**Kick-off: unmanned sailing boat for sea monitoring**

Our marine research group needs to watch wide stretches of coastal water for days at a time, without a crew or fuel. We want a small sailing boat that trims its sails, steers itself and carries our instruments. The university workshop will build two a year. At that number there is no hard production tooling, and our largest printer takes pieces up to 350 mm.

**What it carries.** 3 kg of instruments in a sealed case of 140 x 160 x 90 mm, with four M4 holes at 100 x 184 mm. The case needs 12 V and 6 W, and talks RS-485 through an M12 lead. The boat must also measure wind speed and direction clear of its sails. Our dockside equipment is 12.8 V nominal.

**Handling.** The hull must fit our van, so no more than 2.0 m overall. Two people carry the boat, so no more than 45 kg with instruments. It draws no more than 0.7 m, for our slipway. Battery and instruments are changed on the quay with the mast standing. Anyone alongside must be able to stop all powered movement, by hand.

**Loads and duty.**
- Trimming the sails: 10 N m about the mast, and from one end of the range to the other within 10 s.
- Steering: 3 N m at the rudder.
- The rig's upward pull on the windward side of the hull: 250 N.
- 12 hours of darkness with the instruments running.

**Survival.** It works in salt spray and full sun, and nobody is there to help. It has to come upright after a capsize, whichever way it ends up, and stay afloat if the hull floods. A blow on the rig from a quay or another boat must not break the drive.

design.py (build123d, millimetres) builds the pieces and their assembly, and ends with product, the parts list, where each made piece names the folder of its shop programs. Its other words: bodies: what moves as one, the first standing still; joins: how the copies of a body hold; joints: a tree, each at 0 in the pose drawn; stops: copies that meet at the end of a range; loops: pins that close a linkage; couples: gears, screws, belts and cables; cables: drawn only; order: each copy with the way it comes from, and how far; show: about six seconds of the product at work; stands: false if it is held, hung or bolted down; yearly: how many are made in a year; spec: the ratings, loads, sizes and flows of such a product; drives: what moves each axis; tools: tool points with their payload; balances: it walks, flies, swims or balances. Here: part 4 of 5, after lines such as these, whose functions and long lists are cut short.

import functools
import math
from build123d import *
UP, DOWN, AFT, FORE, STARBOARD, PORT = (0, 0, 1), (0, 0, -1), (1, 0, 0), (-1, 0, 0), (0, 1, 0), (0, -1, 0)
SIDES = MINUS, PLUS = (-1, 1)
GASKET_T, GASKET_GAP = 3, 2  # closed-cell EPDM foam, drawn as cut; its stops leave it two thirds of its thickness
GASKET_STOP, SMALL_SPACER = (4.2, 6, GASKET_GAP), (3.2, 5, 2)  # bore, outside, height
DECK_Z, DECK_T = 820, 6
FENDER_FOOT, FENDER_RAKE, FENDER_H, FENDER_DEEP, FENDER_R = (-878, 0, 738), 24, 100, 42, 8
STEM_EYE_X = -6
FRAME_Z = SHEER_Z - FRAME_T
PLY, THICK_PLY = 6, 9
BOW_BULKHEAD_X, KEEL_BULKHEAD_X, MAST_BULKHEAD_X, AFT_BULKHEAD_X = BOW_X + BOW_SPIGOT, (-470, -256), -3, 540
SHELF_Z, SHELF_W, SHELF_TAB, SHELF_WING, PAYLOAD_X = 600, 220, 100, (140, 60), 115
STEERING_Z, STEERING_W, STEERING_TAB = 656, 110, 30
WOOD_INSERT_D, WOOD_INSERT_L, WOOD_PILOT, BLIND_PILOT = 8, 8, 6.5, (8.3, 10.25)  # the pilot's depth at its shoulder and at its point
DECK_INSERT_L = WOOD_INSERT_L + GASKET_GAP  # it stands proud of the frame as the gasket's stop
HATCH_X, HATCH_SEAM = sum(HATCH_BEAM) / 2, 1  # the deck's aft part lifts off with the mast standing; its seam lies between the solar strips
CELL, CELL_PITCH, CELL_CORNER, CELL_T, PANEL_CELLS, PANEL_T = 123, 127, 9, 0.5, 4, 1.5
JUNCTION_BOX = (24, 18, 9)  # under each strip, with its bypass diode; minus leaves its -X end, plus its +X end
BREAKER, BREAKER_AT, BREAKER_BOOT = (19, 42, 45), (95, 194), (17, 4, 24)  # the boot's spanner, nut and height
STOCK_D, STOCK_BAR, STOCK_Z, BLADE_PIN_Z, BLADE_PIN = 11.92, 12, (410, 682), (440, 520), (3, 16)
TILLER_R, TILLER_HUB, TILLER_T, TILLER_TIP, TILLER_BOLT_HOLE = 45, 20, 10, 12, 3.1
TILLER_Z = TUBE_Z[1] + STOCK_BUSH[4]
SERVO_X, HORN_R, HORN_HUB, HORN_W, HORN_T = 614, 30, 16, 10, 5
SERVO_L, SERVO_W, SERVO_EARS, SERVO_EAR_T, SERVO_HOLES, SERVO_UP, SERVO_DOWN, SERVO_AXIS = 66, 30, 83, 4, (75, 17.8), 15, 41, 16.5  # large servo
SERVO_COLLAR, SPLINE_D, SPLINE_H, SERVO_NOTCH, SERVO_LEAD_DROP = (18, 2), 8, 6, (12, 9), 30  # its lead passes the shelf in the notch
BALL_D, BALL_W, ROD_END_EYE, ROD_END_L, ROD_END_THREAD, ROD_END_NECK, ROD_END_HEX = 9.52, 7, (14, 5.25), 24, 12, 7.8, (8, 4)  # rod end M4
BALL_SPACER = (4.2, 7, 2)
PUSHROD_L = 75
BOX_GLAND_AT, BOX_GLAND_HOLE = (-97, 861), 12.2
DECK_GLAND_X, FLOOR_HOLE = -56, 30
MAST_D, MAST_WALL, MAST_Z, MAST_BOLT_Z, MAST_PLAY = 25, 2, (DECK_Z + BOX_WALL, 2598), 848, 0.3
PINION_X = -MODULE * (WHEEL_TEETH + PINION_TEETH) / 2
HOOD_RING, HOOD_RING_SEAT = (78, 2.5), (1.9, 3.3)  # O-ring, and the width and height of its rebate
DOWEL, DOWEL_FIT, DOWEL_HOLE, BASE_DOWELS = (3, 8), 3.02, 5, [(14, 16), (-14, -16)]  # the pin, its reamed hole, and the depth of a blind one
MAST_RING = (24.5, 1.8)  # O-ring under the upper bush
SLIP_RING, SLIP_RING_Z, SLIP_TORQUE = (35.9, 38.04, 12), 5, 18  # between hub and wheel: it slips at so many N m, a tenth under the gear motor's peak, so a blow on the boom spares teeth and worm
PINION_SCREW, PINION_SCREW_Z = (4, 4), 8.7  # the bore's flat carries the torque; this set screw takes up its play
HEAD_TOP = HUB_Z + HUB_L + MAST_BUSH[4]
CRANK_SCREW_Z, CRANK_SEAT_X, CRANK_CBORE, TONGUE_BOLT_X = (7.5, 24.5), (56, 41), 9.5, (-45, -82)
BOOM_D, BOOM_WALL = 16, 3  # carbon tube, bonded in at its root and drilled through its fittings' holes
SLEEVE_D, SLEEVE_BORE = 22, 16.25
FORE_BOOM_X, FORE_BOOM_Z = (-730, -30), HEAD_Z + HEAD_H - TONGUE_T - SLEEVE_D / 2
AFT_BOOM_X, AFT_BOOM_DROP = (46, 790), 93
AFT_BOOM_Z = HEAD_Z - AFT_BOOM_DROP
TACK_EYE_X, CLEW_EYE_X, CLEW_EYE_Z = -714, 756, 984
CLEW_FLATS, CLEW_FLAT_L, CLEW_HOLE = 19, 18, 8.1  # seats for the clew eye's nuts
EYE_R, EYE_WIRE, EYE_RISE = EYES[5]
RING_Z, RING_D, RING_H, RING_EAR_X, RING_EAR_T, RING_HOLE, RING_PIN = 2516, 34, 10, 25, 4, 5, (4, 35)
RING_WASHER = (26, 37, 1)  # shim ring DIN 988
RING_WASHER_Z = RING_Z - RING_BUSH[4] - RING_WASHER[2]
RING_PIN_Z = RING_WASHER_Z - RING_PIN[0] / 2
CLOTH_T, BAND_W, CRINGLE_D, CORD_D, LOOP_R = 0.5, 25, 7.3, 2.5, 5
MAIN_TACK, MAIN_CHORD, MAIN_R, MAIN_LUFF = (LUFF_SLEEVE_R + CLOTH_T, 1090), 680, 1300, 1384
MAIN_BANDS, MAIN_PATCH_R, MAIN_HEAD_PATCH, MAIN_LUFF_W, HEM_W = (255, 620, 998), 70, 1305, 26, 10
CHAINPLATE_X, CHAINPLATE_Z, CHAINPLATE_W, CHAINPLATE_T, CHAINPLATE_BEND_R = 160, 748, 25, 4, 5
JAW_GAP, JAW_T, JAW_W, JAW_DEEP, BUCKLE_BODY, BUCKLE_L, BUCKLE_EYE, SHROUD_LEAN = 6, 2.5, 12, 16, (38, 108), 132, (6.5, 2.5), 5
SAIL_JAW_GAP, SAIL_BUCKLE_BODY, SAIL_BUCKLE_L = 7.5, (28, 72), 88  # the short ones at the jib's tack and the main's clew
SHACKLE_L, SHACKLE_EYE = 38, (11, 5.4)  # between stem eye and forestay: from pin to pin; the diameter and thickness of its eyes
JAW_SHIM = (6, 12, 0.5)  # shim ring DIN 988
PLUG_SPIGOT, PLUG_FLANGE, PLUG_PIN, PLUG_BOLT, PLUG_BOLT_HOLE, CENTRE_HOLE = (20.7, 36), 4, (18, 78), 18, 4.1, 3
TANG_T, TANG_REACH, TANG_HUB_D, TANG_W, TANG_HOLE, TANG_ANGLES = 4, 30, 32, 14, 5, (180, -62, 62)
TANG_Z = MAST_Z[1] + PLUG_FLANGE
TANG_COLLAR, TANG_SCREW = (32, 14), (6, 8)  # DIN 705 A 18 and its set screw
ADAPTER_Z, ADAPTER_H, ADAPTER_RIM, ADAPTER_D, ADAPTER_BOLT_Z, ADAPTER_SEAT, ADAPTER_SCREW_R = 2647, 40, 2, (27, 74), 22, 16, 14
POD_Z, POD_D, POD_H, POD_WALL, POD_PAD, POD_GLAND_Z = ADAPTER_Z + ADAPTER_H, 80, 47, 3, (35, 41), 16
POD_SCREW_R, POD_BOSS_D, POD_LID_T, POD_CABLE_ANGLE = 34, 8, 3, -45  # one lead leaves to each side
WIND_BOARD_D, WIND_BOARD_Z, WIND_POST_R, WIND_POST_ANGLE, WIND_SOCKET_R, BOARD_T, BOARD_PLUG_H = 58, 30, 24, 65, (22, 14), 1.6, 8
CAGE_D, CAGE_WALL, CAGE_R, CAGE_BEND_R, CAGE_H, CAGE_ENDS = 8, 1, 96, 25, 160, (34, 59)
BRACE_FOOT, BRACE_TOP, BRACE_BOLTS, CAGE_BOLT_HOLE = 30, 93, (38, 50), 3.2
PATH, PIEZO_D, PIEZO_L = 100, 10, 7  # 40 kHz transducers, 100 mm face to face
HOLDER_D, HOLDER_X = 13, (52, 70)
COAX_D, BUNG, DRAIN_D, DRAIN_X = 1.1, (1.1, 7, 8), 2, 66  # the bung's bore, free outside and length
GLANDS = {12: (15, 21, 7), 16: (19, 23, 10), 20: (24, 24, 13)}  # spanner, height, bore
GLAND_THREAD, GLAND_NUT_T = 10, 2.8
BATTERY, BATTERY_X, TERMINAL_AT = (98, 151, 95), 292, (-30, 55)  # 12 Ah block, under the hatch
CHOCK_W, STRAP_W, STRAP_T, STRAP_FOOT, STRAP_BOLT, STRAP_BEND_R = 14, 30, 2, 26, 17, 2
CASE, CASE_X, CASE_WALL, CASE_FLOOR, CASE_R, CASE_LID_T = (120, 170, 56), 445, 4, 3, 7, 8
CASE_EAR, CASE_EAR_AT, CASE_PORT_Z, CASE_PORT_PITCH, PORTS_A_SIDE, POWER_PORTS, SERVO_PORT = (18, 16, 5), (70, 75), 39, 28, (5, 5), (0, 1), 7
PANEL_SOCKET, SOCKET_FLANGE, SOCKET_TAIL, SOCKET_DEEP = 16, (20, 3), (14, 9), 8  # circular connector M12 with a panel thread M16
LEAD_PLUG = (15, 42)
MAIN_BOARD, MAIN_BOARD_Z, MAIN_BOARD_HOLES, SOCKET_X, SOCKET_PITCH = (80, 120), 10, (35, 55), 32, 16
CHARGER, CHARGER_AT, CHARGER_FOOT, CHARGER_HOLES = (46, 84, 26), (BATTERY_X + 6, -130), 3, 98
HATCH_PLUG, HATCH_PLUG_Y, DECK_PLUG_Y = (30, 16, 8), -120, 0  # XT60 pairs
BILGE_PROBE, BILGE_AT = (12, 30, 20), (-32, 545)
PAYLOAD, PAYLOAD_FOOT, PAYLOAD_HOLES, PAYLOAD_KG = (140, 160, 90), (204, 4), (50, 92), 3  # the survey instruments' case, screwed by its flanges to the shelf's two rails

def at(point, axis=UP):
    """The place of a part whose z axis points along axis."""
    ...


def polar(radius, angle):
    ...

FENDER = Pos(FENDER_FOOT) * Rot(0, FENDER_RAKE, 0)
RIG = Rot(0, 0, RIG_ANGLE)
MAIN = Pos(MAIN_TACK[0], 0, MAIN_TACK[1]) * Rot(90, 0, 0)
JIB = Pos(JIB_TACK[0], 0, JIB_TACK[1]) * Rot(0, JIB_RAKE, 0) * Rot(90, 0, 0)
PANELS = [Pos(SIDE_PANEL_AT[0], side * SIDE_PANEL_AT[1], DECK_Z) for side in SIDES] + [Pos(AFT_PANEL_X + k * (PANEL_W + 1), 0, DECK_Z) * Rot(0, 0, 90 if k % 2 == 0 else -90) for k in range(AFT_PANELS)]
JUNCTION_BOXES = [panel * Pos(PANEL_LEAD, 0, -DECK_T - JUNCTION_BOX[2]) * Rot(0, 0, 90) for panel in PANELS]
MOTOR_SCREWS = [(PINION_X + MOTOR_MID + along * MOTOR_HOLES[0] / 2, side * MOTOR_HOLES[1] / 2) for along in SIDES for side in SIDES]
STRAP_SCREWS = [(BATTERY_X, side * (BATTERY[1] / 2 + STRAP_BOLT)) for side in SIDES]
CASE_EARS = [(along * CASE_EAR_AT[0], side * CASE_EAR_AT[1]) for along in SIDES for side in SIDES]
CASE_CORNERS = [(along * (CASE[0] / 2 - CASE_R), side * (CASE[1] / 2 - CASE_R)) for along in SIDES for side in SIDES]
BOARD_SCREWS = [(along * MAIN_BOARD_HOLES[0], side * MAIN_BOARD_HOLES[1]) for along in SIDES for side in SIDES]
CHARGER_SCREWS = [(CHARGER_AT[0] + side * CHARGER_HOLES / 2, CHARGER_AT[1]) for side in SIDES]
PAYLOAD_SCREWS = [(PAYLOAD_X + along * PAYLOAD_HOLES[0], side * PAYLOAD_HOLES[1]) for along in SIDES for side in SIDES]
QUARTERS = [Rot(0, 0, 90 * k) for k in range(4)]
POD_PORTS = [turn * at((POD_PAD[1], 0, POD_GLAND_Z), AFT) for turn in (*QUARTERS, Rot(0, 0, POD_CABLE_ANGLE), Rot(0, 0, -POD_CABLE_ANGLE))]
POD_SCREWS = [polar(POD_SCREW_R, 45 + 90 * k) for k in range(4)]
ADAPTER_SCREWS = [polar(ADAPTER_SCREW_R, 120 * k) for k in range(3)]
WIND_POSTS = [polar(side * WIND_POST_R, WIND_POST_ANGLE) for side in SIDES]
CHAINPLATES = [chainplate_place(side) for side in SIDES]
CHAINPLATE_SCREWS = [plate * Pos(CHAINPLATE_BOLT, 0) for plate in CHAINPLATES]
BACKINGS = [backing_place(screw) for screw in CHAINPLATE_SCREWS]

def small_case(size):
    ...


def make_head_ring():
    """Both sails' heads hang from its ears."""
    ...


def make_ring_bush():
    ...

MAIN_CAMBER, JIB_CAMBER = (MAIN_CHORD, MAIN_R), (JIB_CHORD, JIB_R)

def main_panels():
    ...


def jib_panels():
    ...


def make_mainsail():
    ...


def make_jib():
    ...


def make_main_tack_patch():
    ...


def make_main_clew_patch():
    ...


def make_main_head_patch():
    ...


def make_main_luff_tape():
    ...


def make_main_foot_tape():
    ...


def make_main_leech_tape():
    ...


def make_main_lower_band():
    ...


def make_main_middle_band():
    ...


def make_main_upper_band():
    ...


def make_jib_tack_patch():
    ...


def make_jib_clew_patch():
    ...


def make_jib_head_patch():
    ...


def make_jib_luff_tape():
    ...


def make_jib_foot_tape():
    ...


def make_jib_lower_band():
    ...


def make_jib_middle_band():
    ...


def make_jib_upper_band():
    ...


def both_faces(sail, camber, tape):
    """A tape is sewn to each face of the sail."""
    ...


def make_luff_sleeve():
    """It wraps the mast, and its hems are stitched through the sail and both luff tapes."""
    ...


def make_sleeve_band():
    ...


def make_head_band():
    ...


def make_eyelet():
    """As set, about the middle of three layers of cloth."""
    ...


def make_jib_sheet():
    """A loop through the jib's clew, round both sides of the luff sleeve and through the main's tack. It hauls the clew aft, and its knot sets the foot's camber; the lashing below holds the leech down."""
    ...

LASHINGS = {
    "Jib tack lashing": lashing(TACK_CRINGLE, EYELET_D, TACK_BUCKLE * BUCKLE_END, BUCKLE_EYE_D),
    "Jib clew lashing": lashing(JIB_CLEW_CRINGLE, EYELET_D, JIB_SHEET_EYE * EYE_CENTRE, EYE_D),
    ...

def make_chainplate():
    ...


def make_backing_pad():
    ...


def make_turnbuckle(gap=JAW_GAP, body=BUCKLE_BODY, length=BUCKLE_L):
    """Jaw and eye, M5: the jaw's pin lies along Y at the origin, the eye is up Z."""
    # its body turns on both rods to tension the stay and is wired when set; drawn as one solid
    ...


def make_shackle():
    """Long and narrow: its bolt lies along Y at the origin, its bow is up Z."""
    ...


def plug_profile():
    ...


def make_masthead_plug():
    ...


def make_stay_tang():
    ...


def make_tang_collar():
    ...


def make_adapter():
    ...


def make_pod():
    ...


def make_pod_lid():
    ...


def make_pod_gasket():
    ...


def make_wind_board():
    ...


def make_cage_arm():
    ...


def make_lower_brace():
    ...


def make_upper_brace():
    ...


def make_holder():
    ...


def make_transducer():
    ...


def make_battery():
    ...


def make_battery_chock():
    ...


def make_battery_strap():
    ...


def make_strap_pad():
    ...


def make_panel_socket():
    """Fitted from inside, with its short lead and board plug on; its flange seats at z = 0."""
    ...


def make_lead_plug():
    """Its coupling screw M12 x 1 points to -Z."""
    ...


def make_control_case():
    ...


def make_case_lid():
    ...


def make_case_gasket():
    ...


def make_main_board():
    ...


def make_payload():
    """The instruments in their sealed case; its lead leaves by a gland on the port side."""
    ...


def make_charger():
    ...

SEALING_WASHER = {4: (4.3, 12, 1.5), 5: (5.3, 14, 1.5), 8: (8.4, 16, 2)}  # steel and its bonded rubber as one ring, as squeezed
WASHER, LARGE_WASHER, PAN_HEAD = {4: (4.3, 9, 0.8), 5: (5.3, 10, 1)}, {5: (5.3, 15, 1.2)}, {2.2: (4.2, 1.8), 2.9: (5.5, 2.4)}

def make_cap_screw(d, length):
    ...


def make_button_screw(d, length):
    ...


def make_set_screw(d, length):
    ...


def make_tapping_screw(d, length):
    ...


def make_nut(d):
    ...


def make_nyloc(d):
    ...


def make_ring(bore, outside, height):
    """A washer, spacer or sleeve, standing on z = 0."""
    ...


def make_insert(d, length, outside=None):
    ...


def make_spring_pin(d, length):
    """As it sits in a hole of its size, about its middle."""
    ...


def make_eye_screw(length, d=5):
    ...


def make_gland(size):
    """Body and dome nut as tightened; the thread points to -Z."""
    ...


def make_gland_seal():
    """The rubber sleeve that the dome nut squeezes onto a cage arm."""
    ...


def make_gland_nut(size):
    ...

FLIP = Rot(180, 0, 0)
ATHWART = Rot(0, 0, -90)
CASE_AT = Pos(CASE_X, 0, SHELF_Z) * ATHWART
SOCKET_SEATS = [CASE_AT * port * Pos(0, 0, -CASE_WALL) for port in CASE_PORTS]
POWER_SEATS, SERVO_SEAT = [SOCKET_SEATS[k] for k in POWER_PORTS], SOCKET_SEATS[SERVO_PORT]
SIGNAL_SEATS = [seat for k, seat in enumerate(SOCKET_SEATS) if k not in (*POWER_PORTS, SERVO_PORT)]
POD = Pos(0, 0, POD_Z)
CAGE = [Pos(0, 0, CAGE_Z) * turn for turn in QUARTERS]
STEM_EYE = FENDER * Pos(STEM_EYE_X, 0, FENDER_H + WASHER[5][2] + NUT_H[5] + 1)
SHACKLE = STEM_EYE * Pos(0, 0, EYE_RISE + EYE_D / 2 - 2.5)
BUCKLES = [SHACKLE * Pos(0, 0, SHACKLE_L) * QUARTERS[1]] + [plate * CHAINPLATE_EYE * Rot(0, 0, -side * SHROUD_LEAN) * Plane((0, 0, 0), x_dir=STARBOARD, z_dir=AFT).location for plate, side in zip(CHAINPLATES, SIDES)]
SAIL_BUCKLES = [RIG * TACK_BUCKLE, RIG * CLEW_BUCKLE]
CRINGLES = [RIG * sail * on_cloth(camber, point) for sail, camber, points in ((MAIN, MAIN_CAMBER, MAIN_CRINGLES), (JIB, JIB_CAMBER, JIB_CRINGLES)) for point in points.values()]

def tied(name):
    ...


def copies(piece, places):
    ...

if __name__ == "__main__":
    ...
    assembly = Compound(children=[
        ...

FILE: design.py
        RIG * Pos(CLEW_EYE_X, 0, AFT_BOOM_Z + CLEW_FLATS / 2) * make_nut(8),  # Clew nut-1
        RIG * at((CLEW_EYE_X, 0, AFT_BOOM_Z - CLEW_FLATS / 2), DOWN) * make_nyloc(8),  # Clew lock nut-1
        *copies(make_nut(5), [RIG * Pos(TACK_EYE_X, 0, FORE_BOOM_Z + SLEEVE_D / 2), RIG * Pos(TONGUE_BOLT_X[0], 0, HEAD_TOP)]),  # Eye nut
        *copies(make_nyloc(5), [RIG * at((x, 0, FORE_BOOM_Z - SLEEVE_D / 2), DOWN) for x in (TACK_EYE_X, *TONGUE_BOLT_X)]),  # Eye lock nut
        RIG * Pos(0, 0, RING_Z) * make_head_ring(),  # Head ring-1
        Pos(0, 0, RING_Z) * FLIP * make_ring_bush(),  # Ring bush-1
        Pos(0, 0, RING_WASHER_Z) * make_ring(*RING_WASHER),  # Ring washer-1
        Plane((0, 0, RING_PIN_Z), x_dir=AFT, z_dir=PORT).location * make_spring_pin(*RING_PIN),  # Ring pin-1
        # sails
        RIG * MAIN * make_mainsail(),  # Mainsail-1
        RIG * Pos(0, 0, MAIN_TACK[1]) * make_luff_sleeve(),  # Luff sleeve-1
        *copies(make_sleeve_band(), [RIG * Pos(0, 0, MAIN_TACK[1] + z - BAND_W / 2) for z in (BAND_W / 2, *MAIN_BANDS)]),  # Sleeve band
        RIG * Pos(0, 0, MAIN_TACK[1] + MAIN_HEAD_PATCH) * make_head_band(),  # Head band-1
        RIG * JIB * make_jib(),  # Jib-1
        *both_faces(MAIN, MAIN_CAMBER, make_main_tack_patch()),  # Main tack patch
        *both_faces(MAIN, MAIN_CAMBER, make_main_clew_patch()),  # Main clew patch
        *both_faces(MAIN, MAIN_CAMBER, make_main_head_patch()),  # Main head patch
        *both_faces(MAIN, MAIN_CAMBER, make_main_luff_tape()),  # Main luff tape
        *both_faces(MAIN, MAIN_CAMBER, make_main_foot_tape()),  # Main foot tape
        *both_faces(MAIN, MAIN_CAMBER, make_main_leech_tape()),  # Main leech tape
        *both_faces(MAIN, MAIN_CAMBER, make_main_lower_band()),  # Main lower band
        *both_faces(MAIN, MAIN_CAMBER, make_main_middle_band()),  # Main middle band
        *both_faces(MAIN, MAIN_CAMBER, make_main_upper_band()),  # Main upper band
        *both_faces(JIB, JIB_CAMBER, make_jib_tack_patch()),  # Jib tack patch
        *both_faces(JIB, JIB_CAMBER, make_jib_clew_patch()),  # Jib clew patch
        *both_faces(JIB, JIB_CAMBER, make_jib_head_patch()),  # Jib head patch
        *both_faces(JIB, JIB_CAMBER, make_jib_luff_tape()),  # Jib luff tape
        *both_faces(JIB, JIB_CAMBER, make_jib_foot_tape()),  # Jib foot tape
        *both_faces(JIB, JIB_CAMBER, make_jib_lower_band()),  # Jib lower band
        *both_faces(JIB, JIB_CAMBER, make_jib_middle_band()),  # Jib middle band
        *both_faces(JIB, JIB_CAMBER, make_jib_upper_band()),  # Jib upper band
        *copies(make_eyelet(), CRINGLES),  # Eyelet
        *copies(make_turnbuckle(SAIL_JAW_GAP, SAIL_BUCKLE_BODY, SAIL_BUCKLE_L), SAIL_BUCKLES),  # Sail turnbuckle
        *copies(make_button_screw(5, 20), [buckle * at((0, -SAIL_JAW_GAP / 2 - JAW_T, 0), PORT) for buckle in SAIL_BUCKLES]),  # Sail jaw screw
        *copies(make_nyloc(5), [buckle * at((0, SAIL_JAW_GAP / 2 + JAW_T, 0), STARBOARD) for buckle in SAIL_BUCKLES]),  # Sail jaw nut
        tied("Jib tack lashing"),  # Jib tack lashing-1
        tied("Jib clew lashing"),  # Jib clew lashing-1
        RIG * make_jib_sheet(),  # Jib sheet-1
        tied("Jib head lashing"),  # Jib head lashing-1
        tied("Main clew lashing"),  # Main clew lashing-1
        tied("Main head lashing"),  # Main head lashing-1
        # standing rigging
        FENDER * Pos(STEM_EYE_X, 0) * make_insert(5, 10),  # Stem insert-1
        STEM_EYE * make_eye_screw(120),  # Stem eye screw-1
        FENDER * Pos(STEM_EYE_X, 0, FENDER_H) * make_ring(*WASHER[5]),  # Eye washer-3
        FENDER * Pos(STEM_EYE_X, 0, FENDER_H + WASHER[5][2]) * make_nut(5),  # Eye nut-4

        *copies(make_chainplate(), CHAINPLATES),  # Chainplate
        *copies(make_button_screw(5, 25), [place * Pos(0, 0, CHAINPLATE_T) for place in CHAINPLATE_SCREWS]),  # Chainplate screw
        *copies(make_backing_pad(), BACKINGS),  # Backing pad
        *copies(make_ring(*LARGE_WASHER[5]), [pad * FLIP for pad in BACKINGS]),  # Chainplate washer
        *copies(make_nyloc(5), [pad * Pos(0, 0, -LARGE_WASHER[5][2]) * FLIP for pad in BACKINGS]),  # Chainplate nut
        SHACKLE * make_shackle(),  # Stem shackle-1
        SHACKLE * at((0, -JAW_GAP / 2 - SHACKLE_EYE[1], 0), PORT) * make_button_screw(5, 25),  # Shackle screw-1
        SHACKLE * at((0, JAW_GAP / 2 + SHACKLE_EYE[1], 0), STARBOARD) * make_nyloc(5),  # Shackle nut-1
        *copies(make_turnbuckle(), BUCKLES),  # Turnbuckle
        *copies(make_ring(*WASHER[5]), [buckle * at((0, side * CHAINPLATE_T / 2, 0), (0, side, 0)) for buckle in BUCKLES[1:] for side in SIDES]),  # Jaw washer
        *copies(make_ring(*JAW_SHIM), [jaw * at((0, side * EYE_WIRE / 2, 0), (0, side, 0)) for jaw in (SHACKLE, BUCKLES[0]) for side in SIDES]),  # Jaw shim
        *copies(make_button_screw(5, 20), [buckle * at((0, -JAW_GAP / 2 - JAW_T, 0), PORT) for buckle in BUCKLES]),  # Jaw screw
        *copies(make_nyloc(5), [buckle * at((0, JAW_GAP / 2 + JAW_T, 0), STARBOARD) for buckle in BUCKLES]),  # Jaw nut
        Pos(0, 0, MAST_Z[1]) * make_masthead_plug(),  # Masthead plug-1
        at((0, -MAST_D / 2, MAST_Z[1] - PLUG_BOLT), PORT) * make_cap_screw(4, 35),  # Plug bolt-1
        at((0, MAST_D / 2, MAST_Z[1] - PLUG_BOLT), STARBOARD) * make_nyloc(4),  # Plug nut-1
        Pos(0, 0, TANG_Z) * make_stay_tang(),  # Stay tang-1
        Pos(0, 0, TANG_Z + TANG_T) * make_tang_collar(),  # Tang collar-1
        at((plug_profile()[6][0] + TANG_SCREW[1], 0, TANG_Z + TANG_T + TANG_COLLAR[1] / 2), AFT) * make_set_screw(*TANG_SCREW),  # Tang screw-1
        # anemometer
        Pos(0, 0, ADAPTER_Z) * make_adapter(),  # Adapter-1
        at((0, -ADAPTER_SEAT, ADAPTER_Z + ADAPTER_BOLT_Z), PORT) * make_cap_screw(4, 40),  # Adapter bolt-1
        at((0, ADAPTER_SEAT, ADAPTER_Z + ADAPTER_BOLT_Z), STARBOARD) * make_nyloc(4),  # Adapter nut-1
        POD * make_pod(),  # Pod-1
        *copies(make_tapping_screw(2.9, 13), [POD * Pos(x, y, POD_WALL) for x, y in ADAPTER_SCREWS]),  # Pod screw
        *copies(make_gland(16), [POD * port for port in POD_PORTS[:4]]),  # Arm gland
        *copies(make_gland_seal(), [POD * port * Pos(0, 0, 10) for port in POD_PORTS[:4]]),  # Arm gland seal
        *copies(make_gland_nut(16), [POD * port * Pos(0, 0, POD_PAD[0] - POD_PAD[1]) * FLIP for port in POD_PORTS[:4]]),  # Gland nut M16
        *copies(make_gland(12), [POD * port for port in POD_PORTS[4:]]),  # Gland M12
        *copies(make_gland_nut(12), [POD * port * Pos(0, 0, POD_PAD[0] - POD_PAD[1]) * FLIP for port in POD_PORTS[4:]]),  # Gland nut M12
        POD * Pos(0, 0, WIND_BOARD_Z) * make_wind_board(),  # Wind board-1
        *copies(make_tapping_screw(2.2, 6.5), [POD * Pos(x, y, WIND_BOARD_Z + BOARD_T) for x, y in WIND_POSTS]),  # Wind board screw
        POD * Pos(0, 0, POD_H) * make_pod_gasket(),  # Pod gasket-1
        *copies(make_ring(*SMALL_SPACER), [POD * Pos(x, y, POD_H) for x, y in POD_SCREWS]),  # Pod spacer
        POD * Pos(0, 0, POD_H + GASKET_GAP) * make_pod_lid(),  # Pod lid-1
        *copies(make_tapping_screw(2.9, 13), [POD * Pos(x, y, POD_H + GASKET_GAP + POD_LID_T) for x, y in POD_SCREWS]),  # Pod lid screw
        *copies(make_cage_arm(), CAGE),  # Cage arm
        *copies(make_ring(*BUNG), [arm * at((CAGE_ENDS[0], 0, 0), AFT) for arm in CAGE]),  # Arm bung
        CAGE[0] * make_lower_brace(),  # Lower brace-1
        CAGE[1] * make_upper_brace(),  # Upper brace-1
        *copies(make_cap_screw(3, 22), [arm * at((CAGE_R + CAGE_D / 2, 0, z), AFT) for arm in CAGE for z in BRACE_BOLTS] + [CAGE[0] * Pos(0, 0, BRACE_TOP + 1.5 * CAGE_D)]),  # Cage bolt
        *copies(make_nyloc(3), [arm * at((CAGE_R - 1.5 * CAGE_D, 0, z), FORE) for arm in CAGE for z in BRACE_BOLTS] + [CAGE[0] * at((0, 0, BRACE_TOP - CAGE_D / 2), DOWN)]),  # Cage nut
        *copies(make_holder(), [arm * at((HOLDER_X[0], 0, CAGE_H), AFT) for arm in CAGE]),  # Holder
        *copies(make_transducer(), [arm * at((PATH / 2, 0, CAGE_H), AFT) for arm in CAGE]),  # Transducer
        # supply and control
        Pos(BATTERY_X, 0, SHELF_Z) * make_battery(),  # Battery-1
        *copies(make_battery_chock(), [Pos(BATTERY_X, 0, SHELF_Z) * turn * Pos(0, BATTERY[0] / 2 + CHOCK_W + 0.2) for turn in QUARTERS[1::2]]),  # Battery chock
        Pos(BATTERY_X, 0, SHELF_Z) * ATHWART * make_battery_strap(),  # Battery strap-1
        Pos(BATTERY_X, 0, SHELF_Z + BATTERY[2] + GASKET_GAP - GASKET_T) * ATHWART * make_strap_pad(),  # Strap pad-1
        Pos(HATCH_X, HATCH_PLUG_Y, FRAME_Z - HATCH_PLUG[2]) * small_case(HATCH_PLUG),  # Hatch plug-1
        Pos(HATCH_X, DECK_PLUG_Y, FRAME_Z - HATCH_PLUG[2]) * small_case(HATCH_PLUG),  # Deck plug-1
        *copies(make_button_screw(4, 10), [Pos(x, y, SHELF_Z + STRAP_T) for x, y in STRAP_SCREWS] + [Pos(x, y, SHELF_Z + CHARGER_FOOT) for x, y in CHARGER_SCREWS]),  # Shelf screw
        Pos(*CHARGER_AT, SHELF_Z) * ATHWART * make_charger(),  # Charger-1
        Pos(PAYLOAD_X, 0, SHELF_Z) * make_payload(),  # Payload-1
        *copies(make_cap_screw(4, 12), [Pos(x, y, SHELF_Z + PAYLOAD_FOOT[1]) for x, y in PAYLOAD_SCREWS]),  # Payload screw
        Pos(MAST_BULKHEAD_X + PLY + BILGE_PROBE[0] / 2, *BILGE_AT) * small_case(BILGE_PROBE),  # Bilge probe-1
        CASE_AT * make_control_case(),  # Control case-1
        *copies(make_button_screw(4, 12), [CASE_AT * Pos(x, y, CASE_EAR[2]) for x, y in CASE_EARS]),  # Case screw
        *copies(make_insert(3, 5), [CASE_AT * Pos(x, y, MAIN_BOARD_Z) for x, y in BOARD_SCREWS]),  # Board insert
        *copies(make_insert(4, 6), [CASE_AT * Pos(x, y, CASE[2]) for x, y in CASE_CORNERS]),  # Lid insert
        *copies(make_panel_socket(), POWER_SEATS),  # Power socket
        SERVO_SEAT * make_panel_socket(),  # Servo socket-1
        *copies(make_panel_socket(), SIGNAL_SEATS),  # Signal socket
        *copies(make_gland_nut(PANEL_SOCKET), [seat * Pos(0, 0, CASE_WALL) for seat in SOCKET_SEATS]),  # Socket nut
        *copies(make_lead_plug(), [seat * Pos(0, 0, GLAND_THREAD) for seat in POWER_SEATS]),  # Power plug
        SERVO_SEAT * Pos(0, 0, GLAND_THREAD) * make_lead_plug(),  # Servo plug-1
        *copies(make_lead_plug(), [seat * Pos(0, 0, GLAND_THREAD) for seat in SIGNAL_SEATS]),  # Signal plug
        CASE_AT * Pos(0, 0, MAIN_BOARD_Z) * make_main_board(),  # Main board-1
        *copies(make_cap_screw(3, 6), [CASE_AT * Pos(x, y, MAIN_BOARD_Z + BOARD_T) for x, y in BOARD_SCREWS]),  # Board screw
        CASE_AT * Pos(0, 0, CASE[2]) * make_case_gasket(),  # Case gasket-1
        *copies(make_ring(*GASKET_STOP), [CASE_AT * Pos(x, y, CASE[2]) for x, y in CASE_CORNERS]),  # Case spacer
        CASE_AT * Pos(0, 0, CASE[2] + GASKET_GAP) * make_case_lid(),  # Case lid-1
        *copies(make_button_screw(4, 16), [CASE_AT * Pos(x, y, CASE[2] + GASKET_GAP + CASE_LID_T) for x, y in CASE_CORNERS]),  # Case lid screw
    ])


# ================================================================ the product
GLAND = "cable gland M{} x 1.5, long thread, nylon, IP68"


def made(material, finish, *names, **more):
    return {name: {"folder": name.lower().replace(" ", "_"), "material": material, "finish": finish, **more} for name in names}


def standard(code, *names):
    return {name: {"bought": code, "material": "stainless steel 316", "finish": "stainless steel"} for name in names}


def unit(name, sold_as, material, finish, grams, *threads):
    return {name: {"bought": sold_as, "material": material, "finish": finish, "grams": grams, **({"threads": list(threads)} if threads else {})}}


def thread(male, d, pitch, start, end):
    return {"male": male, "d": d, "pitch": pitch, "from": list(start), "to": list(end)}


def eye_screw(name, length, d=5):
    return unit(name, f"eye screw M{d} x {length}, A4", "stainless steel 316", "stainless steel", round((0.32 + 0.0052 * length) * d * d), thread(True, d, {5: 0.8, 8: 1.25}[d], (0, 0, -0.5), (0, 0, -length)))


def connector(kind, coding):
    sold_as = f"circular connector M12 {coding}, IP68, "
    threads = thread(True, PANEL_SOCKET, 1.5, (0, 0, 0), (0, 0, GLAND_THREAD)), thread(False, 12, 1, (0, 0, GLAND_THREAD), (0, 0, GLAND_THREAD - SOCKET_DEEP))
    return {**unit(f"{kind} socket", sold_as + "panel, rear mount, with its seal and lead", "brass", "nickel", 16, *threads),
            **unit(f"{kind} plug", sold_as + "moulded on its cable", "PA6", "black plastic", 12, thread(True, 12, 1, (0, 0, 0), (0, 0, 1 - SOCKET_DEEP)))}


def wood_insert(name, length):
    return unit(name, f"threaded insert for wood M4 x {length}, without collar", "brass", "brass", 0.2 * length, thread(False, 4, 0.7, (0, 0, 0), (0, 0, -length)), thread(True, WOOD_INSERT_D, -2.5, (0, 0, 0), (0, 0, -length)))


def ring(sold_as, sizes, *names):
    """A stainless washer or spacer, named with its bore, outside and height."""
    grams = round(0.008 * math.pi / 4 * (sizes[1] ** 2 - sizes[0] ** 2) * sizes[2], 1)
    return {name: unit(name, sold_as.format(*sizes), "stainless steel 316", "stainless steel", grams)[name] for name in names}


def spring_pin(name, d, length):
    return {name: {"bought": f"slotted spring pin ISO 8752 {d} x {length}, stainless", "material": "stainless steel 301", "finish": "stainless steel", "grams": round(0.0037 * d * d * length, 1), "flexible": True}}


def gland(name, size, finish, sold_as=GLAND):
    return unit(name, sold_as.format(size), "PA6", finish, size // 3 + 1, thread(True, size, 1.5, (0, 0, 0), (0, 0, -GLAND_THREAD)))


def gland_nut(name, size):
    return unit(name, f"hex lock nut M{size} x 1.5, nylon", "PA6", "light grey plastic", 1, thread(False, size, 1.5, (0, 0, 0), (0, 0, GLAND_NUT_T)))


def n(name, *numbers):
    """Copies of a piece: n("Nut", 4) are the first four, n("Nut", 2, 5) the second to the fifth."""
    return [f"{name}-{k}" for k in (range(1, numbers[0] + 1) if len(numbers) == 1 else range(numbers[0], numbers[1] + 1))]


def ones(*names):
    return [f"{name}-1" for name in names]


def axis_of(place, way=UP):
    return [round(v, 5) for v in (place * Pos(way)).position - place.position]


def put(names, way=None, travel=40):
    return {"put": [names] if isinstance(names, str) else names, **({"from": list(way), "travel": travel} if way else {})}


def each(names, places, travel=40, way=UP):
    return [put(name, axis_of(place, way), travel) for name, place in zip(names, places)]


def aside(name, way, travel, *moves):
    return [{"group": name, "steps": list(moves)}, put("@" + name, way, travel)]


MAIN_TAPES = ["Main " + name for name in main_panels() if name != "cloth"]
JIB_TAPES = ["Jib " + name for name in jib_panels() if name != "cloth"]
BULKHEADS = ["Bow bulkhead", "Fore keel bulkhead", "Aft keel bulkhead", "Mast bulkhead", "Aft bulkhead"]
GEARMOTOR = "worm gear motor 12 V 10 rpm, 3.5 N m, 58 x 40, shaft 8 mm"
SERVO_NAME = "hobby servo large 165 g, 66 x 30, digital, steel gears, 6 V, 6.5 N m"
ENCODER = "absolute magnetic ring encoder, two-track ring 38 x 48 x 5 and potted head, I2C, 5 V"
STOP_BUTTON = "emergency stop button 16 mm, 30 mm head, latching, twist release, 1 NC, IP67, blade terminals"
BREAKER_NAME = "panel-sealed toggle circuit breaker 10 A, 32 V DC, with boot nut, IP68"
VENT_NAME = "membrane vent M12 x 1.5, IP68, 4 litres a minute, with its seal"
XT60 = "XT60 connector, keyed, 30 A, mated pair"
SOLAR = "flexible solar strip, four back-contact cells of 125 mm, 2.3 V 13 W"
ROD_END = "female rod end M4, right-hand, bore 4, 4 kN"
SPACER, SHIM, SEALING = "spacer sleeve {} x {} x {}, A4", "shim ring {} x {} x {}, A4, DIN 988", "sealing washer {} x {}, A4 with bonded EPDM"
STRAKE = "closed-cell EPDM foam rubbing strake, 42 mm, slit, cut to length"
HULL_TAPE = "woven carbon tape 50 mm, cut to length"
BOOM_TUBE, BOOM_GRAMS_A_MM = f"roll-wrapped carbon fibre tube {BOOM_D} x {BOOM_D - 2 * BOOM_WALL}, 120 GPa, 700 MPa, cut to length", 0.19
CORD = "braided polyester cord 2.5 mm, cut to length"
FLOAT_FRAMES = ["Fore float frame", "Aft float frame"]

pieces = {
    **made("ABS", "black paint", "Hull"),
    **made("ASA", "black paint", "Bow", "Upper fin", "Lower fin", "Rudder blade"),
    **made("ASA", "#1f2fb4 plastic", "Fender", "Adapter"),
    **made("ASA", "#e3d62a plastic", "Corner cap", "Chafe sleeve"),
    **made("ASA", "black plastic", "Keel box", "Mast step", "Mast packer", "Tiller stop"),
    **made("PA12", "black plastic", "Hood"),
    **made("aluminium 6061-T6", "aluminium", "Head ring"),
    **made("ASA", "white plastic", "Pod", "Pod lid"),
    **made("ASA", "#b9bcc2 plastic", "Box end", "Control case"),
    **made("ASA", "#a9c6ea plastic", "Holder"),
    **made("acetal (POM)", "white plastic", "Tip sleeve"),
    **made("acetal (POM)", "black plastic", "Mast bush"),
    **made("aluminium 6061-T6", "white paint", "Root sleeve", "Clew sleeve"),
    **made("acrylic", "clear", "Case lid"),
    **made("plywood", "black paint", "Transom", "Deck frame"),
    **made("plywood", "white paint", "Deck", "Hatch"),
    **made("plywood", "birch", *BULKHEADS, "Shelf", "Steering shelf", "Battery chock", "Backing pad", "Shroud knee", "Transom cleat"),
    **made("foam", "black rubber", "Deck gasket", "Dome gasket", "Case gasket", "Pod gasket", "Strap pad"),  # closed-cell EPDM
    **made("stainless steel 316", "stainless steel", "Keel spar", "Rudder stock", "Chainplate", "Stay tang"),
    **made("alloy steel 42CrMo4", "nickel", "Pinion", "Sail wheel"),  # from quenched and tempered bar
    **made("cast iron", "black paint", "Bulb"),
    **made("aluminium 6061-T6", "aluminium", "Rudder tube", "Tiller", "Rig hub", "Pinion bridge", "Rig head", "Boom crank", "Masthead plug", "Mast"),
    **made("aluminium 6063-T6", "aluminium", "Drive box"),
    **made("aluminium 6061-T6", "#b8232f anodised aluminium", "Collar"),
    **made("plywood", "birch", *FLOAT_FRAMES),
    **made("aluminium 6061-T6", "#1b1b1f anodised aluminium", "Gear base"),
    **made("aluminium 5052-H32", "aluminium", "Battery strap"),
    **made("aluminium 5052-H32", "white paint", "Cage arm", "Lower brace", "Upper brace"),
    **made("fabric", "#dc3350 fabric", "Mainsail", "Jib", "Luff sleeve"),
    **made("fabric", "#26262a fabric", *MAIN_TAPES, *JIB_TAPES, "Sleeve band", "Head band"),
    **made("FR4", "green", "Main board", "Wind board"),
    **made("stainless steel 316", "stainless steel", "Nut plate"),
    **made("acetal (POM)", "black plastic", "Ring bush"),
    **unit("Fore boom", BOOM_TUBE, "carbon fibre", "#1b1b1f plastic", round(BOOM_GRAMS_A_MM * (FORE_BOOM_X[1] - FORE_BOOM_X[0]))),
    **unit("Aft boom", BOOM_TUBE, "carbon fibre", "#1b1b1f plastic", round(BOOM_GRAMS_A_MM * (AFT_BOOM_X[1] - AFT_BOOM_X[0]))),
    "Payload": {"bought": "survey instruments in a sealed case with flanges, 12 V 6 W, RS-485", "material": "ABS", "finish": "light grey plastic", "grams": 1000 * PAYLOAD_KG, "prop": True},
    **unit("Port rail", STRAKE, "foam", "black rubber", 170),
    **unit("Starboard rail", STRAKE, "foam", "black rubber", 170),
    **unit("Quarter tape", HULL_TAPE, "fabric", "#26262a fabric", 20), **unit("Stern tape", HULL_TAPE, "fabric", "#26262a fabric", 20), **unit("Stem tape", HULL_TAPE, "fabric", "#26262a fabric", 3),
    **unit("Transom strip", "EPDM edge trim 22 x 28, cut to length", "rubber", "dark grey rubber", 110),
    **unit("Solar panel", SOLAR, "PET", "white plastic", 75),
    **unit("Solar cell", SOLAR, "silicon", "#1c2446 plastic", 7),
    **unit("Dome", "clear acrylic dome 116 mm with flange", "acrylic", "clear", 62),
    **unit("GNSS compass", "GNSS receiver with patch antenna and tilt-compensated compass, 5 V 0.3 W", "ABS", "white plastic", 45),
    **unit("Radio modem", "868 MHz telemetry modem with stub aerial, 5 V 0.5 W", "ABS", "white plastic", 25),
    **unit("Stop switch", STOP_BUTTON, "PA6", "black plastic", 12, thread(True, 16, 1.5, (0, 0, 0), (0, 0, -GLAND_THREAD))),
    **unit("Stop knob", STOP_BUTTON, "PA6", "#c0281e plastic", 6),
    **unit("Charge socket", "circular connector M12 T, 12 A, IP68, panel, front mount, with cap and a lead fused at 7.5 A", "brass", "black plastic", 28, thread(True, PANEL_SOCKET, 1.5, (0, 0, 0), (0, 0, -GLAND_THREAD))),
    **unit("Junction box", "solar junction box with a Schottky bypass diode, 15 A, potted", "PA6", "black plastic", 6),
    **unit("Buoyancy block", "closed-cell polyethylene buoyancy block, 250 x 150 x 150, 24 kg/m3, cut to fit", "foam", "white plastic", 135),
    **connector("Power", "T, 4 pins, 12 A"), **connector("Servo", "L, 4 pins, 12 A"), **connector("Signal", "A, 8 pins, 2 A"),
    **unit("Bilge probe", "conductive water probe, potted", "ABS", "black plastic", 10),
    **unit("Inline plug", "inline cable connector, 4 poles, keyed, IP68, mated pair", "PA6", "#f08a3c plastic", 40),
    "Plug clip": {"bought": "self-adhesive nylon cable clip, 22 mm", "material": "PA6", "finish": "black plastic", "grams": 2, "flexible": True},
    **unit("Battery", "LiFePO4 battery 12.8 V 12 Ah with protection board and thermistor, 151 x 98 x 95", "ABS", "black plastic", 1500),
    **unit("Main breaker", BREAKER_NAME, "PBT-GF30", "black plastic", 50, thread(True, 12, 0.75, (0, 0, 0), (0, 0, DECK_T + BREAKER_BOOT[1]))),
    **unit("Breaker boot", BREAKER_NAME, "brass", "black rubber", 6, thread(False, 12, 0.75, (0, 0, 0), (0, 0, BREAKER_BOOT[1] + 2))),
    **unit("Hatch plug", XT60, "PA6", "#e3d62a plastic", 7), **unit("Deck plug", XT60, "PA6", "#e3d62a plastic", 7),
    **unit("Hull vent", VENT_NAME, "PA6", "black plastic", 3, thread(True, 12, 1.5, (0, 0, 0), (0, 0, -GLAND_THREAD))),
    **unit("Box vent", VENT_NAME, "PA6", "black plastic", 3, thread(True, 12, 1.5, (0, 0, 0), (0, 0, -GLAND_THREAD))),
    **unit("Charger", "buck-boost MPPT solar charge controller for LiFePO4, 12.8 V 6 A, fused, potted", "aluminium", "#2b5fa8 paint", 180),
    **unit("Gearmotor", GEARMOTOR, "zinc alloy", "zinc alloy", 230, *[thread(False, 4, 0.7, (x - PINION_X, y, 0), (x - PINION_X, y, -6)) for x, y in MOTOR_SCREWS]),
    **unit("Gearmotor can", GEARMOTOR, "nickel steel", "nickel", 160),
    **unit("Gearmotor tags", GEARMOTOR, "brass", "brass", 0.22),
    **unit("Gearmotor shaft", GEARMOTOR, "steel", "steel", 18.7),
    **unit("Angle sensor", ENCODER, "PA6", "black plastic", 3),
    **unit("Sensor magnet", ENCODER, "steel", "dark grey", 22),
    **unit("Tolerance ring", f"torque-limiting tolerance ring 36 x 38 x 12, stainless, slips at {SLIP_TORQUE} N m", "stainless steel 301", "stainless steel", 4),  # its waves aren't drawn
    **unit("Rig key", "parallel key DIN 6885 A 4 x 4 x 25, A4", "stainless steel 316", "stainless steel", 3),
    **unit("Thrust washer", "plain thrust washer 26 x 44 x 1.5, acetal", "acetal (POM)", "black plastic", 2),
    **unit("Hub seal", "rotary shaft seal 38 x 50 x 7, type A, fkm, stainless spring", "rubber", "black rubber", 12),
    **unit("Mast bung", "silicone bung for a 21 mm bore", "silicone", "grey rubber", 8),
    **unit("Lead grommet", "silicone cable grommet for a 5.5 mm hole", "silicone", "grey rubber", 0.1),
    "Hood O-ring": {"bought": "ORING {}x{}".format(*HOOD_RING)}, "Mast O-ring": {"bought": "ORING {}x{}".format(*MAST_RING)},
    **unit("Servo case", SERVO_NAME, "PA6-GF30", "black plastic", 162.5),
    **unit("Servo output", SERVO_NAME, "steel", "steel", 2.5, thread(False, 4, 0.7, (0, 0, SERVO_UP + SERVO_COLLAR[1] + SPLINE_H), (0, 0, SERVO_UP + SERVO_COLLAR[1] - 1))),
    **unit("Servo horn", "aluminium servo arm, 15-tooth spline, 30 mm, M4", "aluminium", "#b8232f anodised aluminium", 7, thread(False, 4, 0.7, (0, HORN_R, TILLER_Z + TILLER_T - STEERING_Z), (0, HORN_R, TILLER_Z + TILLER_T - STEERING_Z - HORN_T))),
    **unit("Rod end", ROD_END, "zinc steel", "zinc steel", 8, thread(False, 4, 0.7, (0, 0, -ROD_END_L), (0, 0, ROD_END_THREAD - ROD_END_L))),
    **unit("Rod end ball", ROD_END, "bearing steel", "chrome", 2.5),
    **unit("Pinion bush", "flanged plain bush 10 x 12 x 10, flange 18, acetal, bore to size once pressed in", "acetal (POM)", "dark grey plastic", 0.7),
    **unit("Stock bush", "flanged plain bush 12 x 14 x 12, flange 20, acetal, bore to size once pressed in", "acetal (POM)", "dark grey plastic", 0.94),
    **unit("Stock seal", "rotary shaft seal 12 x 22 x 7, type A, nbr, stainless spring", "rubber", "black rubber", 4.2),
    **unit("Arm bung", "silicone single-wire seal for a 6 mm bore", "silicone", "grey rubber", 0.3),
    **unit("Transducer", "sealed ultrasonic transducer 40 kHz, 10 mm, sends 100 dB, receives -80 dB or better", "aluminium", "aluminium", 1.5),
    **unit("Turnbuckle", "turnbuckle M5, jaw and eye, A4", "stainless steel 316", "stainless steel", 55),
    **unit("Stem shackle", "long narrow shackle 5 mm, for a bolt, A4", "stainless steel 316", "stainless steel", 19),
    **unit("Sail turnbuckle", "turnbuckle M5, short, jaw and eye, A4", "stainless steel 316", "stainless steel", 38),
    **unit("Tang collar", "shaft collar DIN 705 A 18, A4", "stainless steel 316", "dark grey", 55, thread(False, TANG_SCREW[0], 1, (TANG_COLLAR[0] / 2, 0, TANG_COLLAR[1] / 2), (PLUG_PIN[0] / 2, 0, TANG_COLLAR[1] / 2))),
    **wood_insert("Shelf insert", WOOD_INSERT_L), **wood_insert("Deck insert", DECK_INSERT_L),
    **ring(SPACER, SMALL_SPACER, "Pod spacer"), **ring(SPACER, BALL_SPACER, "Ball spacer"), **ring(SPACER, GASKET_STOP, "Dome spacer", "Case spacer"),
    **ring(SEALING, SEALING_WASHER[4], "Dome washer", "Box washer", "Motor washer"), **ring(SEALING, SEALING_WASHER[5], "Mast washer"), **ring(SEALING, SEALING_WASHER[8], "Keel washer"),
    **ring("large washer ISO7093 M5, {1} x {2}, A4", LARGE_WASHER[5], "Chainplate washer"), **ring(SHIM, RING_WASHER, "Ring washer"), **ring(SHIM, JAW_SHIM, "Jaw shim"),
    **spring_pin("Blade pin", *BLADE_PIN), **spring_pin("Ring pin", *RING_PIN),
    **{name: piece for cord in LASHINGS for name, piece in unit(cord, CORD, "cord", "#d9d9d4 fabric", 1).items()}, **unit("Jib sheet", CORD, "cord", "#26262a fabric", 1),
    **eye_screw("Tow eye screw", 25), **eye_screw("Tack eye screw", 40), **eye_screw("Sheet eye screw", 60), **eye_screw("Clew eye screw", 80, 8), **eye_screw("Stem eye screw", 120),
    **gland("Gland M12", 12, "white plastic"), **gland("Box gland", 12, "black plastic"), **gland("Arm gland", 16, "white plastic"), **gland("Deck gland", 20, "light grey plastic", GLAND + ", three-hole seal"),
    **gland_nut("Gland nut M12", 12), **gland_nut("Box gland nut", 12), **gland_nut("Vent nut", 12), **gland_nut("Gland nut M16", 16), **gland_nut("Gland nut M20", 20),
    **gland_nut("Panel nut", 16), **gland_nut("Socket nut", PANEL_SOCKET),
    **unit("Arm gland seal", GLAND.format(16), "rubber", "black rubber", 0.5),
    "Eyelet": {"bought": "sail eyelet 7 mm, rim 12, stainless", "material": "stainless steel 316", "finish": "stainless steel", "grams": 0.8, "set": True},
    **standard("ISO4762 M2x10", "Sensor screw"),
    **standard("ISO4762 M3x6", "Board screw"),
    **standard("ISO4762 M3x22", "Cage bolt"),
    **standard("ISO4762 M3x25", "Tiller bolt"),
    **standard("ISO4762 M4x8", "Horn screw"),
    **standard("ISO4762 M4x12", "Payload screw"),
    **standard("ISO4762 M4x14", "Ball screw"),
    **standard("ISO4762 M4x16", "Servo screw"),
    **standard("ISO4762 M4x20", "Box bolt"),
    **standard("ISO4762 M4x30", "Aft boom bolt"),
    **standard("ISO4762 M4x35", "Plug bolt"),
    **standard("ISO4762 M4x40", "Adapter bolt"),
    **standard("ISO4762 M4x45", "Bridge screw"),
    **standard("ISO4762 M5x20", "Upper crank screw"),
    **standard("ISO4762 M5x35", "Lower crank screw"),
    **standard("ISO4762 M5x65", "Mast bolt"),
    **standard("ISO4762 M8x45", "Keel bolt", "Bulb bolt"),
    **standard("ISO7380 M4x10", "Shelf screw", "End screw", "Motor screw"),
    **standard("ISO7380 M4x12", "Case screw"),
    **standard("ISO7380 M4x14", "Hood screw"),
    **standard("ISO7380 M4x16", "Deck screw", "Case lid screw", "Base screw"),
    **standard("ISO7380 M4x20", "Dome screw"),
    **standard("ISO7380 M5x8", "Head screw"),
    **standard("ISO7380 M5x20", "Jaw screw", "Sail jaw screw"),
    **standard("ISO7380 M5x25", "Chainplate screw", "Shackle screw"),
    **standard("ISO7380 M5x50", "Fore boom bolt"),
    **standard("ISO4026 M{}x{}".format(*PINION_SCREW), "Pinion screw"),
    **standard("ISO4026 M5x8", "Collar screw"),
    **standard("ISO4026 M{}x{}".format(*TANG_SCREW), "Tang screw"),
    **standard("TAPPING 2.2x6.5", "Wind board screw"),
    **standard("TAPPING 2.9x13", "Pod screw", "Pod lid screw"),
    **standard("ISO4032 M4", "Pushrod nut"),
    **standard("ISO4032 M5", "Eye nut"),
    **standard("ISO4032 M8", "Clew nut"),
    **standard("ISO10511 M3", "Tiller nut", "Cage nut"),
    **standard("ISO10511 M4", "Dome nut", "Box nut", "Aft boom nut", "Plug nut", "Adapter nut", "Hood nut"),
    **standard("ISO7040 M5", "Eye lock nut", "Mast nut", "Chainplate nut", "Jaw nut", "Sail jaw nut", "Shackle nut"),
    **standard("ISO7040 M8", "Keel nut", "Clew lock nut"),
    **standard("ISO7089 M4", "Base washer"),
    **standard("ISO7089 M5", "Eye washer", "Jaw washer"),
    **standard(f"ROD M4x{PUSHROD_L}", "Pushrod"),
    **standard("ISO2338 {}x{}".format(*DOWEL), "Dowel"),
    "Board insert": {"bought": "INSERT M3x5"}, "Box insert": {"bought": "INSERT M4x8"}, "Lid insert": {"bought": "INSERT M4x6"}, "Stem insert": {"bought": "INSERT M5x10"},
}

SAIL_COPIES = [copy for name in MAIN_TAPES + JIB_TAPES for copy in n(name, 2)] + ones("Mainsail", "Jib", "Luff sleeve", "Head band", "Jib sheet", *LASHINGS) + n("Sleeve band", 4) + n("Eyelet", 6)
# The head ring isn't driven: the sails' lashings draw it round the mast, and it is counted with the rig
bodies = {
    "hull": ones("Hull"),
    "rig": ones("Rig hub", "Sail wheel", "Tolerance ring", "Sensor magnet", "Mast O-ring", "Rig key",
                "Rig head", "Boom crank", "Lower crank screw", "Upper crank screw", "Fore boom", "Aft boom", "Aft boom bolt", "Aft boom nut", "Root sleeve", "Chafe sleeve", "Fore boom bolt",
                "Sheet eye screw", "Tack eye screw", "Clew eye screw", "Clew nut", "Clew lock nut", "Tip sleeve", "Clew sleeve", "Head ring", "Ring bush")
    + n("Mast bush", 2) + n("Head screw", 2) + n("Eye nut", 2, 3) + n("Eye lock nut", 2, 4) + n("Sail turnbuckle", 2) + n("Sail jaw screw", 2) + n("Sail jaw nut", 2) + SAIL_COPIES,
    "pinion": ones("Gearmotor shaft", "Pinion", "Pinion screw"),
    "rudder": ones("Rudder stock", "Rudder blade", "Tiller", "Tiller bolt", "Tiller nut") + n("Blade pin", 2) + ["Rod end ball-2", "Ball spacer-2", "Ball screw-2"],
    "horn": ones("Servo output", "Servo horn", "Horn screw", "Rod end ball", "Ball spacer", "Ball screw"),
    "pushrod": ones("Pushrod") + n("Rod end", 2) + n("Pushrod nut", 2),
}

# Screws in tapped metal, those of bridge, pinion, servo, rig head, crank, collars and rod ends among them, go in with medium thread lock, which the joins leave out
# The cage bolts pass through hollow tube: their lock nuts are drawn up to 0.3 N m only
# Every bolt through the hull, the deck or the pod's floor is bedded in polyurethane sealant, as are the solar strips and modules over their lead holes
# The drive box is shut with the same sealant: under its floor, round both ends and under the gear base. Stainless screws go into aluminium with isolating paste
joins = [
    *[[copy, "Hull-1", "glue"] for copy in ones("Bow", "Transom", "Transom cleat", "Deck frame", "Keel box", "Rudder tube", "Port rail", "Starboard rail", "Quarter tape", "Stern tape", *BULKHEADS)
      + n("Backing pad", 2) + n("Shroud knee", 4)],  # fillets of flexible methacrylate on bare, routed edges; contact adhesive under the rails
    *[[copy, "Deck frame-1", "glue"] for copy in ones("Transom", "Transom strip", "Mast packer", "Hatch plug", "Deck plug", *BULKHEADS) + n("Corner cap", 2) + n("Shroud knee", 4)],
    *[[copy, f"Backing pad-{k // 2 + 1}", "glue"] for k, copy in enumerate(n("Shroud knee", 4))],
    ["Bow-1", "Deck frame-1", "glue"],  # from side to side: this bond shuts the foremost room where the deck's gasket doesn't reach
    ["Transom cleat-1", "Transom-1", "glue"], ["Stem tape-1", "Bow-1", "glue"],
    *[[copy, other, "glue"] for name in FLOAT_FRAMES for copy in n(name, 2) for other in ones("Hull", "Deck frame")],
    *[[copy, "Drive box-1", "glue"] for copy in n("Box end", 2) + ones("Deck", "Gear base")],
    *[["Keel box-1", copy, "glue"] for copy in ones("Fore keel bulkhead", "Aft keel bulkhead")],
    *[["Shelf-1", copy, "glue"] for copy in ones("Mast bulkhead", "Aft bulkhead") + n("Battery chock", 2)],
    *[["Steering shelf-1", copy, "glue"] for copy in ones("Aft bulkhead", "Transom", "Rudder tube", "Tiller stop") + n("Nut plate", 2)],
    ["Plug clip-1", "Solar cell-10", "glue"], ["Plug clip-1", "Inline plug-1", "clamp"],
    ["Fender-1", "Bow-1", "glue"], ["Mast step-1", "Drive box-1", "glue"], ["Bilge probe-1", "Mast bulkhead-1", "glue"], ["Strap pad-1", "Battery strap-1", "glue"],
    *[[copy, "Deck-1", "glue"] for copy in n("Solar panel", 2) + n("Junction box", 2) + ones("GNSS compass", "Radio modem")],
    *[[copy, "Hatch-1", "glue"] for copy in n("Solar panel", 3, len(PANELS)) + n("Junction box", 3, len(PANELS))],
    *[[copy, f"Solar panel-{k // PANEL_CELLS + 1}", "glue"] for k, copy in enumerate(n("Solar cell", PANEL_CELLS * len(PANELS)))],  # they come laminated into the strip
    *[[copy, "Keel spar-1", "glue"] for copy in ones("Upper fin", "Lower fin", "Bulb")],  # filled epoxy takes up the slots' play
    ["Keel spar-1", "Keel box-1", "glue"], ["Pod-1", "Adapter-1", "glue"],  # bedded in sealant; the screws carry the load
    *[[copy, "Rudder tube-1", "press"] for copy in n("Stock bush", 2) + ones("Stock seal")],
    ["Rudder blade-1", "Rudder stock-1", "glue"], *[[copy, "Rudder stock-1", "press"] for copy in n("Blade pin", 2)],
    *[[copy, "Rig hub-1", "press"] for copy in n("Mast bush", 2) + ones("Tolerance ring")], ["Sail wheel-1", "Tolerance ring-1", "press"],
    *[[copy, "Gear base-1", "glue"] for copy in n("Dowel", 4)],  # retaining compound
    ["Hub seal-1", "Hood-1", "press"], ["Mast bung-1", "Mast-1", "press"], ["Lead grommet-1", "Drive box-1", "press"],
    ["Pinion bush-1", "Pinion bridge-1", "press"], ["Sensor magnet-1", "Rig hub-1", "glue"], ["Ring pin-1", "Mast-1", "press"], ["Ring bush-1", "Head ring-1", "press"],
    *[[copy, "Aft boom-1", "glue"] for copy in ones("Boom crank", "Chafe sleeve", "Clew sleeve")], ["Root sleeve-1", "Fore boom-1", "glue"],  # the epoxy also keeps the carbon off the aluminium
    ["Stem insert-1", "Bow-1", "press"],  # this and the inserts below are knurled, and melted in with an iron
    *[[copy, f"Box end-{k // 2 + 1}", "press"] for k, copy in enumerate(n("Box insert", 4))],
    *[[copy, "Control case-1", "press"] for copy in n("Board insert", 4) + n("Lid insert", 4)],
    *[[copy, "Mainsail-1", "sew"] for name in MAIN_TAPES for copy in n(name, 2)],
    *[[copy, "Jib-1", "sew"] for name in JIB_TAPES for copy in n(name, 2)],
    *[[copy, "Luff sleeve-1", "sew"] for copy in n("Sleeve band", 4) + n("Main luff tape", 2) + ones("Head band", "Mainsail")],
    *[[copy, "Mainsail-1" if k < 3 else "Jib-1", "crimp"] for k, copy in enumerate(n("Eyelet", 6))],
    *[join for cord, eyelet, eye in zip(LASHINGS, (4, 5, 6, 2, 3), ("Sail turnbuckle-1", "Sheet eye screw-1", "Head ring-1", "Sail turnbuckle-2", "Head ring-1"))
      for join in ([f"{cord}-1", f"Eyelet-{eyelet}", "tie"], [f"{cord}-1", eye, "tie"])],
    ["Jib sheet-1", "Eyelet-5", "tie"], ["Jib sheet-1", "Eyelet-1", "tie"],
    *[join for k in range(1, 5) for join in ([f"Holder-{k}", f"Cage arm-{k}", "glue"], [f"Transducer-{k}", f"Holder-{k}", "glue"], [f"Arm gland seal-{k}", f"Cage arm-{k}", "clamp"])],  # each gland grips an arm's tube
    *[[f"Arm bung-{k}", f"Cage arm-{k}", "press"] for k in range(1, 5)],  # and the bung seals the tube round its wire
]


def run(d, finish, *corners, body="hull", bend=None):
    """A cable from corner to corner, with round bends."""
    corners = [Vector(corner) for corner in corners]
    ways = [(b - a).normalized() for a, b in zip(corners, corners[1:])]
    legs = [(b - a).length for a, b in zip(corners, corners[1:])]
    marks = [(corners[0], ways[0])]
    for k, corner in enumerate(corners[1:-1]):
        room = min(legs[k] * (0.98 if k == 0 else 0.49), legs[k + 1] * (0.98 if k + 2 == len(legs) else 0.49))
        back = min((bend or 5 * d) * math.tan(math.radians(ways[k].get_angle(ways[k + 1])) / 2), room)
        if back > 0.01:
            marks += [(corner - ways[k] * back, ways[k]), (corner + ways[k + 1] * back, ways[k + 1])]
    marks.append((corners[-1], ways[-1]))
    return {"d": d, "finish": finish, "through": [[body, [round(v, 2) for v in point], [round(v, 4) for v in way]] for point, way in marks]}


def spot(place, x=0, y=0, z=0):
    return (place * Pos(x, y, z)).position


def from_socket(k):
    """The corners from a plug on the control case out to its first bend."""
    return [spot(SOCKET_SEATS[k], z=GLAND_THREAD + LEAD_PLUG[1]), spot(SOCKET_SEATS[k], z=CABLE_LEAD)]


def forward(k, x):
    """From a plug up to its own level, and forward beside the battery as far as x."""
    start, level = from_socket(k), LOFT_Z + LOFT_PITCH * (k % PORTS_A_SIDE[0])
    return [*start, (start[-1].X, start[-1].Y, level), Vector(x, start[-1].Y, level)]


def up_to(k, x, end):
    """Forward through the bulkheads' windows to x, across, and up to its end."""
    way = forward(k, x)
    return [*way, (end[0], end[1], way[-1].Z), end]


def to_drive_box(k, x, y, z):
    return up_to(k, MAST_BULKHEAD_X - 40, (DECK_GLAND_X + x, y, z))


def round_board(turn, socket):
    """From under the wind board round its rim, and down into a socket on its top."""
    rim, over = WIND_BOARD_D / 2 + 4, POD_H - 1
    return [spot(POD * turn, rim, 0, WIND_BOARD_Z - 1.5), spot(POD * turn, rim, 0, over), spot(POD, *socket, over), spot(POD, *socket, WIND_BOARD_Z + BOARD_T + BOARD_PLUG_H)]


def solar_lead(k, pole):
    """From one pole of a strip's junction box out to its first bend."""
    return [spot(JUNCTION_BOXES[k], pole * (JUNCTION_BOX[0] / 2 + out), 0, JUNCTION_BOX[2] / 2) for out in (0, 22)]


def to_plug(y, along, side):
    """Up from a bight into one pole of a plug under the hatch beam, from ahead or astern."""
    pole = Vector(HATCH_X + along * HATCH_PLUG[0] / 2, y + side * HATCH_PLUG[1] / 4, FRAME_Z - HATCH_PLUG[2] / 2)
    return [Vector(pole.X + along * 25, pole.Y, BIGHT_Z), pole + (along * 25, 0, 0), pole]


def strip_to_plug(k, pole, y, along):
    """From one pole of a strip to the same pole of a plug."""
    lead = solar_lead(k, pole)
    return [*lead, (lead[-1].X, lead[-1].Y, BIGHT_Z), *to_plug(y, along, pole)]


def onto(terminal, rise):
    return [terminal + (0, 0, rise), terminal]


CABLE_LEAD, LOFT_Z, LOFT_PITCH, BIGHT_Z, WIRE_D, COAX_ASIDE = 80, 715, 7, 762, 2.8, 2.2
BLACK, RED, GREY, ORANGE = "black rubber", "red rubber", "grey rubber", "#f08a3c plastic"
TERMINALS = [Vector(BATTERY_X + TERMINAL_AT[0], side * TERMINAL_AT[1], SHELF_Z + BATTERY[2] + 9) for side in SIDES]
CHARGER_POLES = [Vector(CHARGER_AT[0] + 30 - 20 * k, CHARGER_AT[1] - CHARGER[0] / 2, SHELF_Z + 12) for k in range(4)]
BREAKER_IN, BREAKER_OUT = (Vector(BREAKER_AT[0], BREAKER_AT[1] + side * BREAKER[1] / 3, DECK_Z - DECK_T - BREAKER[2] - 9) for side in SIDES)
SUPPLY_SPLIT = from_socket(0)[-1] + (0, 0, 50)
STAY_FEET = [spot(buckle, z=BUCKLE_L + 6.5) for buckle in BUCKLES]
STAY_HEADS = [Vector(*polar(TANG_REACH, angle), TANG_Z) for angle in TANG_ANGLES]
UP_SHROUD = lambda share: STAY_FEET[1] + (STAY_HEADS[1] - STAY_FEET[1]) * share + (-4, -2, 0)
MOTOR_SPLIT = Vector(BOX_GLAND_AT[0] - 18, 0, BOX_GLAND_AT[1] - 16)
ON_DECK = DECK_Z + PANEL_T + CELL_T + 2.6
POD_LEAD_ENDS = [spot(POD * port, z=-GLAND_THREAD - 3) for port in POD_PORTS[4:]]
PAYLOAD_GLAND, PAYLOAD_BEND = Vector(PAYLOAD_X, -PAYLOAD[1] / 2 - GLANDS[12][1], SHELF_Z + CASE_PORT_Z), spot(SOCKET_SEATS[9], z=CABLE_LEAD + 20)
SPLICE, LEAD_TIE = (UP_SHROUD(0.94), UP_SHROUD(0.965)), Vector(50, 15, TANG_Z)
